We keep hearing from people in small flats who want a proper dining table but have nowhere to leave one standing. I'd like us to make a drop-leaf table for them. It lives against a wall, no more than 420 mm deep when shut, and opens to at least 1,300 x 750 mm for six people. They should also be able to open just one side. It goes with ordinary chairs with 450 mm seats, so the top belongs between 730 and 750 mm. Most of these customers already own teak chairs and sideboards, and it has to look right beside them.

One person opens it without tools: one hand for the leaf, which should take no more than 40 N to lift at its edge, and one for whatever holds it up. That support must stay put until somebody means to release it. Four legs at most, open or shut, because six diners need somewhere to put their feet. People will sit on the fixed middle, so allow 800 N there, and 250 N spread over a raised leaf. Somebody will lean on a leaf too: 200 N, 50 mm in from any edge, shouldn't tip the table. Keep it under 30 kg so that two people can carry it upstairs. It stands on wooden floors in heated rooms, and must neither scratch the floor nor warp with the seasons.

Plan on 2,000 a year, in batches. We're a normal furniture factory: spray shop, lathes, upholstery, CNC routers, presses for veneering and laminating, steam bending, saws and moulders, a small metal shop. Outside firms do castings, plastics, glass, pressed metal and hardware for us.

---

## What the room and the diners fix

A shut depth of 420 mm and an open length of 1,300 mm force a narrow fixed top with deep leaves. I take a 330 mm top and two 565 mm leaves, 840 mm long. With 1 mm joints, the table opens to 330 + 2 x 566 = 1,462 mm.

Three load cases matter: a person on the fixed top, a spread load on a leaf, and someone leaning on a leaf's corner. The last is the hardest, because four feet cannot reach all the corners.

## Holding up a deep leaf on four legs

| Option | What decides it | Result |
|---|---|---|
| Draw leaves stored end to end under the top | a 420 mm top hides two 210 mm leaves: 840 mm open | too short |
| Sliding bearers on a fixed frame | 250 N on a leaf acts 308 mm outside the feet: 77 N·m, against 270 N x 138 mm = 37 N·m of weight | tips |
| Two fixed legs on a diagonal, each with a one-leg gate | a corner tips at about 225 N; each fixed leg stands 127 mm off the centre line, in a side diner's place | loses on foot room |
| Two gates of two legs, pivoted between the legs | a corner tips at about 225 N; the inner legs swing to 14 mm from the centre line, between the side diners | chosen |

The gates pivot at opposite corners of a box under the top, 535 x 228 x 370 mm deep. The box holds both gates upright and resists twist. It stops 152 mm short of each end of the top.

A gate's legs stand 720 mm apart. Its outer leg is 602 mm from the pivot. Opened 62 degrees, that leg stands within 5 mm of the leaf's middle and 81 mm in from its bowed edge.

## A leaf that clears its folded gate

The leaf hinges have their pins 4.5 mm below the boards. A hanging leaf's inner face therefore starts 170 mm from the centre line, outside the legs at 149 mm. Its weight lies 13.5 mm outside the pin and 282 mm along the leaf, so it settles 2.7 degrees past plumb.

That lean decides the leg's shape. Near the leaf's lower edge only 17 mm is left beside the leg's axis, so a straight 44 mm leg, 22 mm to its face, would foul. The leg tapers from 44 mm square to a 22 mm foot and keeps about 3 mm clear.

A moulded rule joint would hide the gap, but it would cut through the veneer and show the plies. I use square edges with 1 mm rounds. They meet when the leaf is 2.7 degrees above level (1 mm in 21.5 mm), which gives about 23 mm of lift at the leg.

## Keeping an open gate open

A notched wedge under each leaf drops 12 mm over the leg's head, and the leaf's weight keeps it there. Raising the leaf 1.8 degrees frees it. A fixed stop behind the notch still overlaps the wooden head by about 6 mm with the leaf fully raised, so the gate cannot overshoot. If the leaf is already down, the leg climbs a 10 degree ramp.

Folded, each gate is held by a 20 N magnet 528 mm from the pivot. That takes 20 x 528 / 602 = 18 N to pull off at the leg.

## Carrying a person on the fixed top

Each leg has a nylon glide on its head, 0.5 mm below the top. Under a heavy load the top settles on the glides beneath it and relieves the gate hinges. The leaf hinge beside each inner leg sits 345 mm from the middle, 30 mm nearer than the one at the other end, which leaves 6 mm between its flap and the glide.

The gate hinges lie shut in 10 mm trenches, which leaves 2 mm between rail and box. The hinge posts are 44 mm square, so a 30 mm screw has 27 mm of teak. A 22 mm post would have only 12 mm left behind the trench. The upper rails are 28 mm thick and the lower ones 22 mm, which makes the upper ones nearly twice as stiff in twist.

## Wood that stays flat, and how each piece is made

Solid boards this wide would move with the seasons. Veneered plywood hardly does, so the top can be screwed down without slots.

| Piece | Material | Process and what it asks |
|---|---|---|
| Top, leaves | teak-veneered plywood, 18 mm | CNC routed face down; all pilots and the wedge's housing on one face |
| Box sides, ends | the same | sawn, bored in a jig; grain upright, upright edges hidden by posts |
| Straight lippings | teak, 2 mm | planed and crosscut; 1 mm rounds stay out of the veneer |
| Bowed lippings | teak, 12 mm | steam-bent to a 4.4 m radius; round corners routed from the solid |
| Legs | teak | routed from square blanks, bored in a jig; one shape for all four |
| Rails, posts | teak | moulded strip, crosscut and bored; hinge posts also trenched |
| Cleats, catches | beech | crosscut; cleats drilled, catches milled in one set-up |

Visible wood gets satin lacquer; glue faces stay bare.

## Bought in

- Eight steel back-flap hinges, 38 x 76 x 2.5 mm, for the leaves.
- Four heavier ones, 50 x 90 x 3 mm with loose 6 mm pins, for the gates.
- Two magnets with strike discs, and eight nylon glides.
- Fluted beech dowels: 32 of 6 x 30 mm and 16 of 10 x 60 mm.
- 96 wood screws.
- Two printed labels, for the undersides of the leaves; they aren't in the model yet.

## Building it from the box outwards

1. Glue the two cleats between the box sides. Glue posts and magnets to the box ends, then the ends to the sides.
2. Screw the fixed hinge flaps to the posts.
3. Glue each gate from two legs and two rails; add glides, flaps and strike.
4. Hang the gates by dropping in the pins.
5. Lip the top and leaves, glue in the catches, and hinge all three boards on the bench. Stick a label under each leaf.
6. Lower them on to the base and drive six screws up through the cleats.

## Verdict against the brief

Mass: 39 dm³ of wood at about 0.68 kg/dm³, plus 1 kg of fittings, is about 27.5 kg, which weighs 270 N.

| Target | Verdict |
|---|---|
| 420 mm shut | met: 376 mm |
| 1,300 x 750 mm open, six people | size met: 1,462 x 840 mm; 731 mm of side each; foot room for six to be tested |
| Top at 730 to 750 mm | met: 740 mm |
| Four legs | met |
| One side alone, no tools | met: each leaf has its own gate |
| Right beside teak furniture | teak and teak veneer; to be judged on a sample |
| 40 N to lift a leaf | met: 57 N x 282 / 565 = 28 N |
| Support stays until released | to be tested: the 12 mm notch holds the leg's head until the leaf is lifted, but sideways knocks at the foot are unproven |
| 800 N on the fixed top | strength to be tested: sized for 1,000 N, with an estimated 160 MPa in a gate hinge when that acts on the top's long edge. With a leaf up, the table stands under about 1,000 N at the middle of an end edge and 910 N at 50 mm inside the worst corner. **Missed on the very point of that corner**: about 500 N there tips it |
| 250 N spread on a leaf | stable, as it acts inside the feet; sized for 300 N, strength to be tested |
| 200 N, 50 mm inside any leaf edge | met by calculation: the worst corner takes 270 N x 276 / 331 = about 225 N with one leaf up, 250 N with both; the middle of a side takes 320 N |
| 30 kg | about 27.5 kg at an assumed density; kept only if the wood averages under (30 - 1) / 39 = 0.74 kg/dm³, so the plywood's density must be specified and the prototype weighed |
| Floor and seasons | nylon feet and plywood boards; to be tested |
| 2,000 a year, in batches | not shown: the processes are ones we have, but machine times must be worked out |

The corners decide how far out the gates' pivots and inner legs stand. With both 60 mm further in, and each gate 60 mm shorter, a leaf's worst corner would take only about 165 N. Ballast up to 30 kg would raise that only to about 190 N, and so would shrinking the table to the smallest size allowed. The longer box and gates need no ballast.

The same places hold somebody sitting at an end of the fixed top. Shorter gates would leave the middle of an end edge about 120 mm outside the feet, and 800 N there would tip the table. Here it lies 74 mm outside and takes 270 N x 276 / 74 = about 1,000 N. At 50 mm in from both edges, the top's worst corner takes 270 N x 276 / 82 = about 910 N. On the very point of that corner, 149 mm outside the feet, 270 N x 276 / 149 = about 500 N tips the table. That miss stays open: I have yet to ask whether the 800 N must stand there too, and if so the feet must spread wider. The price is that the inner legs stand about 65 mm nearer the side diners' feet than on shorter gates, though still between them.

Other weak spots:
- An open gate gives sideways, an estimated 1.1 to 1.6 N/mm at the foot, because the gate is long and its lower rail slim. If a knock there frees the leg, that rail must be thicker.
- Leaf hinge screws have only 13.5 mm of board to hold in; their pull-out with someone leaning on a corner is still to be calculated.
- The square leaf edges can nip a finger, and nothing slows a dropped leaf. Both hazards remain open: each leaf needs a damped stay, and the joint an edge shape that can't trap a finger. The planned label, which says to hold the leaf by its outer edge until it hangs, with fingers clear of the joint, only warns.
- Leaves hang 2.7 degrees off plumb.
- A diner at the end sits astride a leg, only 81 mm in from the edge, and each open gate's lower rail crosses one side diner's place about 250 mm in. Foot room for six is unproven until six people have sat at the prototype.
- The upper gate pins come out only with the top off.

Release waits for a prototype loaded at the ends and corners, with one leaf up and with both.

design.py (build123d, millimetres) builds the pieces and their assembly, and ends with product, the parts list, where each made piece names the folder of its shop programs. Its other words: bodies: what moves as one, the first standing still; joins: how the copies of a body hold; joints: a tree, each at 0 in the pose drawn; after: joints that move first; holds_by: the pair that keeps a setting, or hand, or load; stops: copies that meet at the end of a range; order: each copy with the way it comes from, and how far; show: about six seconds of the product at work; carries: the load of its use; yearly: how many are made in a year; spec: the ratings, loads, sizes and flows of such a product.

FILE: design.py
"""Teak drop-leaf table. Two gates, each with two legs, pivot at opposite corners of a box under the fixed top."""
from math import atan, degrees, sqrt

from build123d import *


# Top and leaves: teak-veneered plywood, lipped all round with solid teak
HEIGHT, LENGTH, TOP_W, BOARD = 740, 840, 330, 18
LEAF_W, BOW, LEAF_R = 565, 20, 12
EDGE_R, LEAF_GAP = 1, 1
LIPPING = 2  # thickness; each strip is rounded before it is glued on, and the long ones form the corners
BOW_LIPPING = LEAF_R  # across a leaf's end, wide enough for the round corners to be cut from it
UNDER = HEIGHT - BOARD
CORE_W = TOP_W - 2 * LIPPING
BOW_R = ((LENGTH / 2) ** 2 + BOW ** 2) / (2 * BOW)
BOW_Y, CORE_R = BOW_R - LEAF_W, BOW_R - BOW_LIPPING  # the bow's centre, and its radius at the glue line
SIDE_LIPPING_L = sqrt(CORE_R ** 2 - (LENGTH / 2) ** 2) - BOW_Y - LIPPING

# Box: four panels dowelled to solid corner posts
BOX_L, BOX_W, BOX_H, POST = 535, 228, 370, 22
HINGE_POST = 44  # reaches into the box to take the gate hinges and their long screws
BOX_Z = UNDER - BOX_H
ARRIS_R = 2  # on posts and rails
POST_X, POST_Y = (BOX_L - POST) / 2, (BOX_W - POST) / 2
HINGE_POST_X, HINGE_POST_Y = (BOX_L - HINGE_POST) / 2, (BOX_W - HINGE_POST) / 2
PANEL_SHIFT = (HINGE_POST - POST) / 2  # of a panel's middle, away from its hinge post
SIDE_W, END_W = BOX_L - POST - HINGE_POST, BOX_W - POST - HINGE_POST
CLEAT_W, CLEAT_T, CLEAT_X, CLEAT_PITCH = 60, 16, 130, 45  # two cleats, three screws each
CLEAT_L = 2 * POST_Y - BOARD

# Gates
GATE_X, LEG_X = 30, 360  # a folded gate's middle, and its legs' distance from there: the inner leg stands nearer the top's end
LEG_W, LEG_R, FOOT_W, FOOT_R = 44, 2, 22, 10.5
GLIDE_D, GLIDE_H = 22, 5
GLIDE_SUNK = 1.5  # keeps a glide's screw below its face
HEAD_GLIDE_D = 40  # on each leg's head: a loaded top settles on it, and it slides up the catch's ramp
HEADROOM, RAIL_GAP = 0.5, 2  # between a head glide and the top, and between a folded gate and the box
RAIL_H, RAIL_T, LOWER_Z = 52, 22, 384
UPPER_T, UPPER_Z = 28, 678  # the upper rails are thicker on their outer side, against twist
LEG_H = UNDER - HEADROOM - 2 * GLIDE_H
TAPER = (LEG_W - FOOT_W) / 2 / LEG_H
TAPER_ANGLE = degrees(atan(TAPER))
GATE_Y = (BOX_W + RAIL_T) / 2 + RAIL_GAP
GATE_OPEN = 62
MAGNET_D, MAGNET_L, STRIKE_D, STRIKE_SUNK = 12, 8, 16, 0.2  # a magnetic catch keeps a gate folded

# Notched wedge, glued into each leaf: the leg climbs the ramp, meets the stop, and the lip drops behind its square head
CATCH_W, NOTCH, STOP_L, STOP_H = 36, LEG_W + 2, 25, 40
LIP_L, LIP_H, RAMP_L, RAMP_END = 10, 17, 75, 4
LET_IN, HOUSING_PLAY, RELIEF_R, RELIEF_IN = 4.5, 0.1, 5, 3  # its housing sinks the ramp's tip and takes the thrust
NOTCH_FLOOR = LET_IN + HEADROOM
CATCH_BACK, CATCH_LIP = -NOTCH / 2 - STOP_L, NOTCH / 2 + LIP_L
CATCH_TIP = CATCH_LIP + RAMP_L
HOUSING = (CATCH_TIP - CATCH_BACK + 2 * HOUSING_PLAY, CATCH_W + 2 * HOUSING_PLAY)

# Steel back-flap hinges: 38 x 76 under each joint of the top, and 50 x 90 with a loose pin between gate and box
HINGE_XS, HINGE_L, HINGE_FLAP = (-375, -125, 125, 345), 38, 38  # the last one clears the inner leg's head glide
HINGE_T, HINGE_PIN, HINGE_HOLES, HINGE_PLAY = 2.5, 4, [(14, -13), (31, 0), (14, 13)], 0.1
BUTT_L, BUTT_T, BUTT_PIN, PIN_HEAD_D, PIN_HEAD_H = 50, 3, 6, 8, 2  # only the knuckle stands out of a shut gate hinge
BUTT_FLAP, BUTT_HOLES = 45, [(u, v) for u in (16, 37) for v in (-14, 14)]
HINGE_R, BUTT_R = HINGE_PIN / 2 + HINGE_T, BUTT_PIN / 2 + BUTT_T
TRENCH_W, TRENCH_DEPTH = BUTT_L + 1, 2 * BUTT_R - RAIL_GAP  # a shut gate hinge lies in its post
PIN_Y, PIN_Z = (TOP_W + LEAF_GAP) / 2, UNDER - HINGE_R
PIVOT_X, PIVOT_Y = (BOX_L + PIN_HEAD_D + 1) / 2, BOX_W / 2 + RAIL_GAP - BUTT_R

# Screws (diameter, length) and their holes; dowels (diameter, depth in a face, depth in an edge or end)
SCREW, GLIDE_SCREW, RAIL_SCREW, LONG_SCREW = (3.5, 16), (3.5, 20), (4, 20), (4, 30)
PILOT_D, WIDE_PILOT_D, PILOT_DEPTH, CLEARANCE = 2.5, 2.8, 14.5, 0.5
BOX_DOWEL, GATE_DOWEL, DOWEL_PLAY, GLUE_ROOM = (6, 12, 18), (10, 25, 35), 0.05, 0.5
SIDE_DOWEL_ZS, END_DOWEL_ZS, DOWEL_PAIR = (80, 185, 290), (65, 170, 275), (-14, 14)

# Places in the front half, with the leaf up and the gate folded; the back half is the same, turned about
HALVES = [Rot(0, 0, 0), Rot(0, 0, 180)]
RAIL_ZS = (LOWER_Z, UPPER_Z)
LEAF_AT = Pos(0, -TOP_W / 2 - LEAF_GAP, UNDER)
TOP_FLAPS = [Plane((x, -PIN_Y, PIN_Z), (0, 1, 0), (1, 0, 0)).location for x in HINGE_XS]
LEAF_FLAPS = [Plane((x, -PIN_Y, PIN_Z), (0, -1, 0), (-1, 0, 0)).location for x in HINGE_XS]
POST_FLAPS = [Plane((PIVOT_X, -PIVOT_Y, z), (-1, 0, 0), (0, 0, -1)).location for z in RAIL_ZS]
RAIL_FLAPS = [Plane((PIVOT_X, -PIVOT_Y, z), (-1, 0, 0), (0, 0, 1)).location for z in RAIL_ZS]


def dropped(angle):
    return Pos(0, -PIN_Y, PIN_Z) * Rot(angle, 0, 0) * Pos(0, PIN_Y, -PIN_Z)


def swung(angle):
    return Pos(PIVOT_X, -PIVOT_Y) * Rot(0, 0, angle) * Pos(-PIVOT_X, PIVOT_Y)


def leg_face(z):
    """How far the tapered face of a leg lies from its axis, at a height above the floor."""
    return FOOT_W / 2 + TAPER * (z - GLIDE_H)


CATCH_AT = swung(GATE_OPEN) * Pos(GATE_X - LEG_X, -GATE_Y, UNDER + LET_IN) * Rot(0, 0, 90) * Rot(180, 0, 0)
HOUSING_AT = LEAF_AT.inverse() * CATCH_AT * Pos((CATCH_BACK + CATCH_TIP) / 2, 0)
CLEAT_YS = (-CLEAT_PITCH, 0, CLEAT_PITCH)

# Pilot holes in the undersides (x, y)
TOP_PILOTS = [(-s * (x + v), s * (PIN_Y - u)) for s in (-1, 1) for x in HINGE_XS for u, v in HINGE_HOLES]
CLEAT_PILOTS = [(s * CLEAT_X, y) for s in (-1, 1) for y in CLEAT_YS]
LEAF_PILOTS = [(x + v, LEAF_GAP / 2 - u) for x in HINGE_XS for u, v in HINGE_HOLES]


# Bored holes are (mouth, direction, diameter, depth)
def face_hole(at, along, dowel):
    return at, along, dowel[0], dowel[1] + GLUE_ROOM


def end_hole(at, along, dowel):
    return at, along, dowel[0], dowel[2] + GLUE_ROOM


def pilot(at, along, screw, through):
    """For a screw that first passes through so much of another piece."""
    return at, along, PILOT_D if screw[0] < 4 else WIDE_PILOT_D, screw[1] - through + CLEARANCE


def post_holes(size, way):
    """The side panel lies toward -x, the end panel toward way along y."""
    out = (size - POST) / 2
    return ([face_hole((-size / 2, -way * out, z), (1, 0, 0), BOX_DOWEL) for z in SIDE_DOWEL_ZS]
            + [face_hole((out, way * size / 2, z), (0, -way, 0), BOX_DOWEL) for z in END_DOWEL_ZS])


def panel_holes(width, heights):
    return [end_hole((s * width / 2, 0, z), (-s, 0, 0), BOX_DOWEL) for s in (-1, 1) for z in heights]


def rail_holes(z):
    return ([end_hole((s * (LEG_X - leg_face(z + v)), 0, v), (-s, 0, 0), GATE_DOWEL) for s in (-1, 1) for v in DOWEL_PAIR]
            + [pilot((PIVOT_X - GATE_X - u, RAIL_T / 2, v), (0, -1, 0), RAIL_SCREW, BUTT_T) for u, v in BUTT_HOLES])


CORNER_POST_HOLES = post_holes(POST, -1) + [((0, POST / 2, UPPER_Z - BOX_Z), (0, -1, 0), MAGNET_D, MAGNET_L)]
HINGE_POST_HOLES = post_holes(HINGE_POST, 1)
HINGE_POST_PILOTS = [pilot((PIVOT_X - HINGE_POST_X - u, TRENCH_DEPTH - HINGE_POST / 2, z - BOX_Z + v), (0, 1, 0), LONG_SCREW, BUTT_T)
                     for z in RAIL_ZS for u, v in BUTT_HOLES]
END_HOLES = panel_holes(END_W, END_DOWEL_ZS)
SIDE_HOLES = panel_holes(SIDE_W, SIDE_DOWEL_ZS) + [
    face_hole((PANEL_SHIFT + s * CLEAT_X + u, BOARD / 2, BOX_H - CLEAT_T / 2), (0, -1, 0), BOX_DOWEL) for s in (-1, 1) for u in DOWEL_PAIR]
CLEAT_HOLES = [end_hole((u, s * CLEAT_L / 2, 0), (0, -s, 0), BOX_DOWEL) for s in (-1, 1) for u in DOWEL_PAIR]
LOWER_HOLES = rail_holes(LOWER_Z)
UPPER_HOLES = rail_holes(UPPER_Z) + [pilot((-POST_X - GATE_X, RAIL_T / 2, 0), (0, -1, 0), SCREW, RAIL_GAP - STRIKE_SUNK)]
LEG_HOLES = [face_hole((leg_face(z + v), 0, z + v - GLIDE_H), (-1, 0, 0), GATE_DOWEL) for z in RAIL_ZS for v in DOWEL_PAIR]
GLIDE_HOLES = [pilot((0, 0, 0), (0, 0, 1), GLIDE_SCREW, GLIDE_H - GLIDE_SUNK), pilot((0, 0, LEG_H), (0, 0, -1), SCREW, GLIDE_H - GLIDE_SUNK)]
ON_BASE = (Align.CENTER, Align.CENTER, Align.MIN)


def bore(holes):
    for at, along, d, depth in holes:
        with Locations(Plane(at, z_dir=-Vector(along))):
            Hole(d / 2, depth)


def countersink(screw, sunk=0):
    CounterSinkHole((screw[0] + CLEARANCE) / 2, screw[0] + sunk, counter_sink_angle=90)


def top_core():
    with BuildSketch() as outline:
        Rectangle(LENGTH - 2 * LIPPING, CORE_W)
    return outline.sketch


def leaf_core():
    with BuildSketch() as outline:
        with Locations((0, -LIPPING - LEAF_W / 2)):
            Rectangle(LENGTH - 2 * LIPPING, LEAF_W)
        with Locations((0, BOW_Y)):
            Circle(CORE_R, mode=Mode.INTERSECT)
    return outline.sketch


def leaf_outline():
    """The finished leaf."""
    with BuildSketch() as outline:
        with BuildLine():
            sides = Polyline((-LENGTH / 2, BOW - LEAF_W), (-LENGTH / 2, 0), (LENGTH / 2, 0), (LENGTH / 2, BOW - LEAF_W))
            ThreePointArc(sides @ 1, (0, -LEAF_W), sides @ 0)
        make_face()
        fillet(outline.vertices().sort_by(Axis.Y)[:2], LEAF_R)
    return outline.sketch


def make_top():
    with BuildPart() as top:
        extrude(top_core(), BOARD, dir=(0, 0, 1))
        with Locations(*TOP_PILOTS):
            Hole(PILOT_D / 2, PILOT_DEPTH)
        with Locations(*CLEAT_PILOTS):
            Hole(WIDE_PILOT_D / 2, PILOT_DEPTH)
    return top.part


def make_leaf():
    with BuildPart() as leaf:
        extrude(leaf_core(), BOARD, dir=(0, 0, 1))
        with BuildSketch(HOUSING_AT):
            Rectangle(*HOUSING)
            with GridLocations(*[size - 2 * RELIEF_IN for size in HOUSING], 2, 2):
                Circle(RELIEF_R)
        extrude(amount=LET_IN, mode=Mode.SUBTRACT)
        with Locations(*LEAF_PILOTS):
            Hole(PILOT_D / 2, PILOT_DEPTH)
    return leaf.part


def make_lipping(length, round_ends):
    """A straight lipping, lying on its glue face."""
    with BuildPart() as lipping:
        Box(length, BOARD, LIPPING, align=ON_BASE)
        show_edges = lipping.edges().group_by(Axis.Z)[-1]
        fillet(show_edges if round_ends else show_edges.filter_by(Axis.X), EDGE_R)
    return lipping.part


def make_leaf_lipping():
    """A solid strip along the bowed end of a leaf; its ends form the round corners."""
    with BuildPart() as lipping:
        extrude(leaf_outline(), BOARD, dir=(0, 0, 1))
        fillet(lipping.edges().filter_by(Plane.XY), EDGE_R)
        with Locations((0, BOW_Y)):
            Cylinder(CORE_R, BOARD, align=ON_BASE, mode=Mode.SUBTRACT)
    return lipping.part


def make_panel(width, holes):
    with BuildPart() as panel:
        Box(width, BOARD, BOX_H, align=ON_BASE)
        bore(holes)
    return panel.part


def make_post(size, holes):
    with BuildPart() as post:
        Box(size, size, BOX_H, align=ON_BASE)
        fillet(post.edges().filter_by(Axis.Z), ARRIS_R)
        bore(holes)
    return post.part


def make_hinge_post():
    with BuildPart() as post:
        add(make_post(HINGE_POST, HINGE_POST_HOLES))
        with Locations(*[(0, -HINGE_POST / 2, z - BOX_Z) for z in RAIL_ZS]):
            Box(HINGE_POST, 2 * TRENCH_DEPTH, TRENCH_W, mode=Mode.SUBTRACT)
        bore(HINGE_POST_PILOTS)
    return post.part


def make_cleat():
    with BuildPart() as cleat:
        Box(CLEAT_W, CLEAT_L, CLEAT_T)
        bore(CLEAT_HOLES)
        with Locations(*[Pos(0, y, -CLEAT_T / 2) * Rot(180, 0, 0) for y in CLEAT_YS]):
            countersink(LONG_SCREW)
    return cleat.part


def make_leg():
    with BuildPart() as leg:
        with BuildSketch():
            RectangleRounded(FOOT_W, FOOT_W, FOOT_R)
        with BuildSketch(Plane.XY.offset(LEG_H)):
            RectangleRounded(LEG_W, LEG_W, LEG_R)
        loft(ruled=True)
        bore(LEG_HOLES + GLIDE_HOLES)
    return leg.part


def make_rail(z, thickness, holes):
    with BuildPart() as rail:
        with BuildSketch(Plane.XZ.offset(-RAIL_T / 2)):
            Trapezoid(2 * (LEG_X - leg_face(z - RAIL_H / 2)), RAIL_H, 90 - TAPER_ANGLE)
        extrude(amount=thickness)
        fillet(rail.edges().filter_by(Axis.X), ARRIS_R)
        bore(holes)
    return rail.part


def make_catch():
    with BuildPart() as catch:
        with BuildSketch(Plane.XZ):
            Polygon((CATCH_BACK, 0), (CATCH_TIP, 0), (CATCH_TIP, RAMP_END), (CATCH_LIP, LIP_H), (NOTCH / 2, LIP_H),
                    (NOTCH / 2, NOTCH_FLOOR), (-NOTCH / 2, NOTCH_FLOOR), (-NOTCH / 2, STOP_H), (CATCH_BACK, STOP_H), align=None)
        extrude(amount=CATCH_W / 2, both=True)
    return catch.part


def screw_seats(holes, pin):
    return [Pos(u, pin / 2, v) * Rot(90, 0, 0) for u, v in holes]


def make_flap(length, width, thickness, pin, holes, screw, knuckles, pinned=False):
    """Half of a five-knuckle hinge about z, with the knuckles of the given numbers; curled knuckles are drawn closed"""
    pitch, radius = length / 5, pin / 2 + thickness
    with BuildPart() as flap:
        Cylinder(radius, length)
        with Locations((width / 2, radius - thickness / 2)):
            Box(width, thickness, length)
        with Locations(*[(0, 0, k * pitch) for k in range(-2, 3) if k not in knuckles]):
            Box(2 * radius + 1, 2 * radius + 1, pitch + 2 * HINGE_PLAY, mode=Mode.SUBTRACT)
        with Locations(*screw_seats(holes, pin)):
            countersink(screw)
        if pinned:
            Cylinder(pin / 2, length)
        else:
            Hole((pin + HINGE_PLAY) / 2)
    return flap.part


def make_pin():
    with BuildPart() as pin:
        Cylinder(BUTT_PIN / 2, BUTT_L)
        with Locations((0, 0, BUTT_L / 2)):
            Cylinder(PIN_HEAD_D / 2, PIN_HEAD_H, align=ON_BASE)
    return pin.part


def make_screw(d, length):
    with BuildPart() as screw:
        with BuildSketch(Plane.XZ):
            Polygon((0, 0), (0, -length), (0.04 * d, -length), (d / 2, 1.2 * d - length), (d / 2, -d / 2), (d, 0), align=None)
        revolve(axis=Axis.Z)
    return screw.part


def make_dowel(d, in_face, in_end):
    with BuildPart() as dowel:
        with Locations((0, 0, -in_face)):
            Cylinder((d - DOWEL_PLAY) / 2, in_face + in_end, align=ON_BASE)
        chamfer(dowel.edges().filter_by(GeomType.CIRCLE), d / 10)
    return dowel.part


def make_glide(d):
    with BuildPart() as glide:
        Cylinder(d / 2, GLIDE_H, align=ON_BASE)
        fillet(glide.edges().sort_by(Axis.Z)[-1], EDGE_R)
        with Locations((0, 0, GLIDE_H)):
            countersink(GLIDE_SCREW, GLIDE_SUNK)
    return glide.part


def make_magnet():
    with BuildPart() as magnet:
        Cylinder((MAGNET_D - DOWEL_PLAY) / 2, MAGNET_L, align=ON_BASE)
    return magnet.part


def make_strike():
    with BuildPart() as strike:
        Cylinder(STRIKE_D / 2, RAIL_GAP, align=ON_BASE)
        with Locations((0, 0, RAIL_GAP)):
            countersink(SCREW, STRIKE_SUNK)
    return strike.part


def dowels(place, holes):
    return [place * Plane(at, z_dir=along).location for at, along, *_ in holes]


def named(piece, first, last):
    return [f"{piece}-{n}" for n in range(first, last + 1)]


def share(piece, count, half):
    """The copies of a piece, so many to a half, that belong to half 1 or 2."""
    return named(piece, count * (half - 1) + 1, count * half)


if __name__ == "__main__":
    leaves = [HALVES[0], HALVES[1] * dropped(90)]
    gates = [HALVES[0] * swung(GATE_OPEN), HALVES[1]]
    side_at, end_at = Pos(-PANEL_SHIFT, -POST_Y, BOX_Z), Pos(POST_X, PANEL_SHIFT, BOX_Z) * Rot(0, 0, 90)
    cleat_at = Pos(CLEAT_X, 0, UNDER - CLEAT_T / 2)
    on_edge = Pos(0, 0, BOARD / 2) * Rot(90, 0, 0)
    long_lippings = ([half * Pos(0, -CORE_W / 2, UNDER) * on_edge for half in HALVES]
                     + [pose * LEAF_AT * Pos(0, -LIPPING) * Rot(0, 0, 180) * on_edge for pose in leaves])
    end_lipping_at = Pos(LENGTH / 2 - LIPPING, 0, UNDER) * Rot(0, 0, 90) * on_edge
    side_lippings_at = [LEAF_AT * Pos(0, -LIPPING - SIDE_LIPPING_L / 2, -UNDER) * half * end_lipping_at for half in HALVES]
    legs_at = [Pos(GATE_X - LEG_X, -GATE_Y, GLIDE_H), Pos(GATE_X + LEG_X, -GATE_Y, GLIDE_H) * Rot(0, 0, 180)]
    legs = [pose * at for pose in gates for at in legs_at]
    foot, head, in_glide = Rot(180, 0, 0), Pos(0, 0, LEG_H), Pos(0, 0, GLIDE_H - GLIDE_SUNK)
    magnet_at = Pos(POST_X, BOX_W / 2, UPPER_Z) * Rot(90, 0, 0)
    strike_at = Pos(-POST_X, RAIL_T / 2 - GATE_Y, UPPER_Z) * Rot(-90, 0, 0)
    box_dowels = dowels(side_at, SIDE_HOLES[:6]) + dowels(end_at, END_HOLES) + dowels(cleat_at, CLEAT_HOLES)
    gate_dowels = [at for z in RAIL_ZS for at in dowels(Pos(GATE_X, -GATE_Y, z), rail_holes(z)[:4])]
    hinge_screws, butt_screws = screw_seats(HINGE_HOLES, HINGE_PIN), screw_seats(BUTT_HOLES, BUTT_PIN)

    top, leaf, catch, cleat, leg = make_top(), make_leaf(), make_catch(), make_cleat(), make_leg()
    long_lipping, end_lipping, leaf_lipping = make_lipping(LENGTH, True), make_lipping(CORE_W, False), make_leaf_lipping()
    side_lipping = make_lipping(SIDE_LIPPING_L, False)
    side, end = make_panel(SIDE_W, SIDE_HOLES), make_panel(END_W, END_HOLES)
    hinge_post, corner_post = make_hinge_post(), make_post(POST, CORNER_POST_HOLES)
    lower_rail, upper_rail = make_rail(LOWER_Z, RAIL_T, LOWER_HOLES), make_rail(UPPER_Z, UPPER_T, UPPER_HOLES)
    hinge = (HINGE_L, HINGE_FLAP, HINGE_T, HINGE_PIN, HINGE_HOLES, SCREW)
    butt = (BUTT_L, BUTT_FLAP, BUTT_T, BUTT_PIN, BUTT_HOLES, RAIL_SCREW)
    top_flap, leaf_flap = make_flap(*hinge, (-2, 0, 2), pinned=True), make_flap(*hinge, (-1, 1))
    post_flap, rail_flap, pin = make_flap(*butt, (-2, 0, 2)), make_flap(*butt, (-1, 1)), make_pin()
    screw, glide_screw, rail_screw, long_screw = (make_screw(*size) for size in (SCREW, GLIDE_SCREW, RAIL_SCREW, LONG_SCREW))
    box_dowel, gate_dowel = make_dowel(*BOX_DOWEL), make_dowel(*GATE_DOWEL)
    glide, head_glide, magnet, strike = make_glide(GLIDE_D), make_glide(HEAD_GLIDE_D), make_magnet(), make_strike()

    assembly = Compound(children=[
        Pos(0, 0, UNDER) * top,  # Top-1
        *[pose * LEAF_AT * leaf for pose in leaves],  # Leaf
        *[at * long_lipping for at in long_lippings],  # Long lipping
        *[half * end_lipping_at * end_lipping for half in HALVES],  # End lipping
        *[pose * at * side_lipping for pose in leaves for at in side_lippings_at],  # Side lipping
        *[pose * LEAF_AT * leaf_lipping for pose in leaves],  # Leaf lipping
        *[pose * CATCH_AT * catch for pose in leaves],  # Catch
        *[half * side_at * side for half in HALVES],  # Box side
        *[half * end_at * end for half in HALVES],  # Box end
        *[half * Pos(HINGE_POST_X, -HINGE_POST_Y, BOX_Z) * hinge_post for half in HALVES],  # Hinge post
        *[half * Pos(POST_X, POST_Y, BOX_Z) * corner_post for half in HALVES],  # Corner post
        *[half * cleat_at * cleat for half in HALVES],  # Cleat
        *[at * leg for at in legs],  # Leg
        *[at * foot * glide for at in legs],  # Glide
        *[at * head * head_glide for at in legs],  # Head glide
        *[pose * Pos(GATE_X, -GATE_Y, LOWER_Z) * lower_rail for pose in gates],  # Lower rail
        *[pose * Pos(GATE_X, -GATE_Y, UPPER_Z) * upper_rail for pose in gates],  # Upper rail
        *[half * at * box_dowel for half in HALVES for at in box_dowels],  # Box dowel
        *[pose * at * gate_dowel for pose in gates for at in gate_dowels],  # Gate dowel
        *[half * at * top_flap for half in HALVES for at in TOP_FLAPS],  # Top flap
        *[pose * at * leaf_flap for pose in leaves for at in LEAF_FLAPS],  # Leaf flap
        *[half * at * post_flap for half in HALVES for at in POST_FLAPS],  # Post flap
        *[pose * at * rail_flap for pose in gates for at in RAIL_FLAPS],  # Rail flap
        *[half * at * pin for half in HALVES for at in RAIL_FLAPS],  # Hinge pin
        *[half * magnet_at * magnet for half in HALVES],  # Magnet
        *[pose * strike_at * strike for pose in gates],  # Strike
        *[half * at * s * screw for half in HALVES for at in TOP_FLAPS for s in hinge_screws],  # Top flap screw
        *[pose * at * s * screw for pose in leaves for at in LEAF_FLAPS for s in hinge_screws],  # Leaf flap screw
        *[half * at * s * long_screw for half in HALVES for at in POST_FLAPS for s in butt_screws],  # Post screw
        *[pose * at * s * rail_screw for pose in gates for at in RAIL_FLAPS for s in butt_screws],  # Rail screw
        *[pose * strike_at * Pos(0, 0, RAIL_GAP - STRIKE_SUNK) * screw for pose in gates],  # Strike screw
        *[at * foot * in_glide * glide_screw for at in legs],  # Glide screw
        *[at * head * in_glide * screw for at in legs],  # Head screw
        *[Pos(x, y, UNDER - CLEAT_T) * Rot(180, 0, 0) * long_screw for x, y in CLEAT_PILOTS],  # Cleat screw
    ])


def way(half, x, y, gate=False):
    """A level direction given for the front half, or for its folded gate, as it lies in half 1 or 2."""
    return list(Vector(x, y).rotate(Axis.Z, 180 if half == 2 else GATE_OPEN * gate))


def put(copies, direction, travel=60):
    return {"put": copies, "from": direction, "travel": travel}


def glued(h):
    """The glued joints of a half: each dowel with the two pieces that it joins, the lippings, the catch and the magnet."""
    side, end, cleat, other = f"Box side-{h}", f"Box end-{h}", f"Cleat-{h}", 3 - h
    legs = share("Leg", 2, h)
    box = (3 * [(side, f"Corner post-{other}")] + 3 * [(side, f"Hinge post-{h}")] + 3 * [(end, f"Hinge post-{h}")]
           + 3 * [(end, f"Corner post-{h}")] + 2 * [(cleat, side)] + 2 * [(cleat, f"Box side-{other}")])
    gate = [(f"{rail} rail-{h}", leg) for rail in ("Lower", "Upper") for leg in legs for _ in DOWEL_PAIR]
    pairs = zip(share("Box dowel", 16, h) + share("Gate dowel", 8, h), box + gate)
    plain = [(f"Long lipping-{h}", "Top-1"), (f"End lipping-{h}", "Top-1"), (f"Magnet-{h}", f"Corner post-{h}"),
             *[(piece, f"Leaf-{h}") for piece in (f"Long lipping-{h + 2}", *share("Side lipping", 2, h), f"Leaf lipping-{h}", f"Catch-{h}")]]
    return ([[dowel, piece, "glue"] for dowel, pair in pairs for piece in pair]
            + [[*pair, "glue"] for pair in dict.fromkeys(box + gate + plain)])


def box_end_steps(h):
    pegs = share("Box dowel", 16, h)
    return [{"put": [f"Box end-{h}"]},
            put(pegs[6:9], way(h, 0, -1)), put([f"Hinge post-{h}"], way(h, 0, -1)),
            put(pegs[9:12], way(h, 0, 1)), put([f"Corner post-{h}"], way(h, 0, 1)), put([f"Magnet-{h}"], way(h, 0, 1))]


def gate_steps(h):
    pegs, legs = share("Gate dowel", 8, h), share("Leg", 2, h)
    along, inward = way(h, 1, 0, gate=True), way(h, 0, 1, gate=True)
    return [{"put": legs[:1]}, put(pegs[0:2] + pegs[4:6], along), put([f"Lower rail-{h}", f"Upper rail-{h}"], along),
            put(pegs[2:4] + pegs[6:8], along), put(legs[1:], along),
            put(share("Glide", 2, h), DOWN), put(share("Glide screw", 2, h), DOWN),
            put(share("Head glide", 2, h), UP), put(share("Head screw", 2, h), UP),
            put(share("Rail flap", 2, h) + [f"Strike-{h}"], inward), put(share("Rail screw", 8, h) + [f"Strike screw-{h}"], inward)]


def leaf_steps(h, to_hinge, to_rim, below, above):
    return [{"group": f"leaf {h}", "steps": [
        {"put": [f"Leaf-{h}"]}, put([f"Long lipping-{h + 2}"], to_hinge),
        *[put([strip], way(h, s, 0)) for strip, s in zip(share("Side lipping", 2, h), (1, -1))],
        put([f"Leaf lipping-{h}"], to_rim), put([f"Catch-{h}"], below)]},
        put([f"@leaf {h}"], above), put(share("Leaf flap screw", 12, h), below)]


def members(h, counts):
    return [copy for piece, count in counts.items() for copy in share(piece, count, h)]


UP, DOWN, FRONT, BACK = [0, 0, 1], [0, 0, -1], [0, -1, 0], [0, 1, 0]
EASE, LIFT, SWAY = 1.8, 2.7, 3  # degrees: a leaf clears the lip, meets the top's edge, sways in against its gate
PAST_NOTCH = 0.09  # degrees: a gate goes on until it meets the catch's stop
LEAF_BODY = {"Leaf": 1, "Side lipping": 2, "Leaf lipping": 1, "Catch": 1, "Leaf flap": 4, "Leaf flap screw": 12}
GATE_BODY = {"Leg": 2, "Glide": 2, "Glide screw": 2, "Head glide": 2, "Head screw": 2, "Lower rail": 1, "Upper rail": 1,
             "Gate dowel": 8, "Rail flap": 2, "Rail screw": 8, "Strike": 1, "Strike screw": 1}
MADE = {"plywood": ["Top", "Leaf", "Box side", "Box end"], "beech": ["Cleat", "Catch"],
        "teak": ["Long lipping", "End lipping", "Side lipping", "Leaf lipping", "Hinge post", "Corner post", "Leg", "Lower rail", "Upper rail"]}
TABLE_HINGE = {"bought": "back-flap hinge 38 x 76 x 2.5, brass-plated steel", "material": "steel", "finish": "brass"}
BUTT_HINGE = {"bought": "heavy loose-pin back-flap hinge 50 x 90 x 3, brass-plated steel", "material": "steel", "finish": "brass"}
DOWELS = named("Box dowel", 1, 32)

product = {
    "name": "Teak drop-leaf gate-leg table",
    "yearly": 2000,
    "pieces": {
        **{name: {"folder": name.lower().replace(" ", "_"), "material": wood, "finish": "beech" if wood == "beech" else "teak"}
           for wood, names in MADE.items() for name in names},
        "Top flap": TABLE_HINGE, "Leaf flap": TABLE_HINGE, "Post flap": BUTT_HINGE, "Rail flap": BUTT_HINGE, "Hinge pin": BUTT_HINGE,
        "Box dowel": {"bought": "fluted beech dowel 6 x 30", "material": "beech", "finish": "beech"},
        "Gate dowel": {"bought": "fluted beech dowel 10 x 60", "material": "beech", "finish": "beech"},
        "Glide": {"bought": "screw-on furniture glide 22 x 5", "material": "PA6", "finish": "dark brown plastic", "grams": 2},
        "Head glide": {"bought": "screw-on furniture glide 40 x 5", "material": "PA6", "finish": "dark brown plastic", "grams": 7},
        "Magnet": {"bought": "drill-in magnetic catch 12 x 8, 20 N", "material": "steel", "finish": "brass"},
        "Strike": {"bought": "countersunk strike disc 16 x 2, brass-plated steel", "material": "steel", "finish": "brass"},
        # the screws are steel under their brass plating
        **{name: {"bought": "WOOD {}x{}".format(*size), "finish": "brass"} for name, size in {
            "Top flap screw": SCREW, "Leaf flap screw": SCREW, "Strike screw": SCREW, "Head screw": SCREW,
            "Post screw": LONG_SCREW, "Rail screw": RAIL_SCREW, "Glide screw": GLIDE_SCREW, "Cleat screw": LONG_SCREW}.items()},
    },
    "bodies": {"frame": ["Top-1"],
               "front leaf": members(1, LEAF_BODY) + ["Long lipping-3"], "back leaf": members(2, LEAF_BODY) + ["Long lipping-4"],
               "front gate": members(1, GATE_BODY), "back gate": members(2, GATE_BODY)},
    "joins": glued(1) + glued(2),
    "joints": [
        # A leaf is held only when level; on its way the hand carries it and nothing damps a fall
        {"name": "front drop", "type": "hinge", "on": "frame", "moves": "front leaf", "at": [0, -PIN_Y, PIN_Z], "axis": [1, 0, 0],
         "range": [-LIFT, 90 + SWAY], "after": {"front swing": -GATE_OPEN}, "holds_by": ["Catch-1", "Head glide-1"]},
        {"name": "back drop", "type": "hinge", "on": "frame", "moves": "back leaf", "at": [0, PIN_Y, PIN_Z], "axis": [-1, 0, 0],
         "range": [-90 - LIFT, SWAY], "holds_by": ["Catch-2", "Head glide-3"]},
        # The catch holds an open gate, the magnet a folded one
        {"name": "front swing", "type": "hinge", "on": "frame", "moves": "front gate", "at": [PIVOT_X, -PIVOT_Y, LOWER_Z], "axis": UP,
         "range": [-GATE_OPEN, PAST_NOTCH], "after": {"front drop": -EASE}, "holds_by": ["Catch-1", "Leg-1"]},
        {"name": "back swing", "type": "hinge", "on": "frame", "moves": "back gate", "at": [-PIVOT_X, PIVOT_Y, LOWER_Z], "axis": UP,
         "range": [0, GATE_OPEN + PAST_NOTCH], "after": {"back drop": -90 - EASE}, "holds_by": ["Magnet-1", "Strike-2"]},
    ],
    "stops": [
        {"joint": "front swing", "at": PAST_NOTCH, "between": ["Leg-1", "Catch-1"]},
        {"joint": "front swing", "at": -GATE_OPEN, "between": ["Strike-1", "Magnet-2"]},
        {"joint": "back swing", "at": GATE_OPEN + PAST_NOTCH, "between": ["Leg-3", "Catch-2"]},
        {"joint": "back swing", "at": 0, "between": ["Strike-2", "Magnet-1"]},
        {"joint": "front drop", "at": -LIFT, "between": ["Long lipping-3", "Long lipping-1"]},
        {"joint": "front drop", "at": 90 + SWAY, "between": ["Leaf lipping-1", "Leg-1"]},
        {"joint": "back drop", "at": -90 - LIFT, "between": ["Long lipping-4", "Long lipping-2"]},
        {"joint": "back drop", "at": SWAY, "between": ["Leaf lipping-2", "Leg-3"]},
    ],
    "order": [
        {"put": ["Box side-1"]},
        put(DOWELS[12:14] + DOWELS[30:32], BACK), put(["Cleat-1", "Cleat-2"], BACK),
        put(DOWELS[14:16] + DOWELS[28:30], BACK), put(["Box side-2"], BACK),
        put(DOWELS[3:6] + DOWELS[16:19], [1, 0, 0]), put(DOWELS[0:3] + DOWELS[19:22], [-1, 0, 0]),
        *[step for h in (1, 2) for step in (
            {"group": f"box end {h}", "steps": box_end_steps(h)}, put([f"@box end {h}"], way(h, 1, 0)))],
        *[step for h in (1, 2) for step in (
            put(share("Post flap", 2, h), way(h, 0, -1)), put(share("Post screw", 8, h), way(h, 0, -1)),
            {"group": f"gate {h}", "steps": gate_steps(h)}, put([f"@gate {h}"], way(h, 0, -1, gate=True)),
            put(share("Hinge pin", 2, h), UP))],
        # Top and leaves are hinged together on the bench and lowered on to the standing base
        {"group": "table top", "steps": [
            {"put": ["Top-1"]},
            *[put([f"End lipping-{h}"], way(h, 1, 0)) for h in (1, 2)], *[put([f"Long lipping-{h}"], way(h, 0, -1)) for h in (1, 2)],
            put(named("Top flap", 1, 8) + named("Leaf flap", 1, 8), DOWN), put(named("Top flap screw", 1, 24), DOWN),
            *leaf_steps(1, BACK, FRONT, DOWN, UP), *leaf_steps(2, UP, DOWN, FRONT, BACK)]},
        {"put": ["@table top"], "path": [[0, 0, 40], [0, 15, 0], [0, 0, 560]]}, put(named("Cleat screw", 1, 6), DOWN, 400),
    ],
    "show": [
        {"move": {"back drop": -90 - EASE}, "seconds": 1.4}, {"move": {"back swing": GATE_OPEN}, "seconds": 1.2},
        {"move": {"back drop": -90}, "seconds": 0.5}, {"move": {"front drop": -EASE}, "seconds": 0.4},
        {"move": {"front swing": -GATE_OPEN}, "seconds": 1.2}, {"move": {"front drop": 90}, "seconds": 1.4},
    ],
    # Both loads are spread; a leaf stands on one leg, so about 225 N at 50 mm inside its worst outer corner tips the table
    "carries": [{"on": ["Top-1"], "newtons": 1000}, {"on": ["Leaf-1"], "newtons": 300}],
    "spec": {"size": [LENGTH, None, HEIGHT],
             "loads": [{"on": "Top-1", "newtons": 1000, "way": DOWN, "at": [300, 0, HEIGHT]},
                       {"on": "Leaf-1", "newtons": 300, "way": DOWN, "at": [HINGE_XS[1], -200, HEIGHT]}]},
}
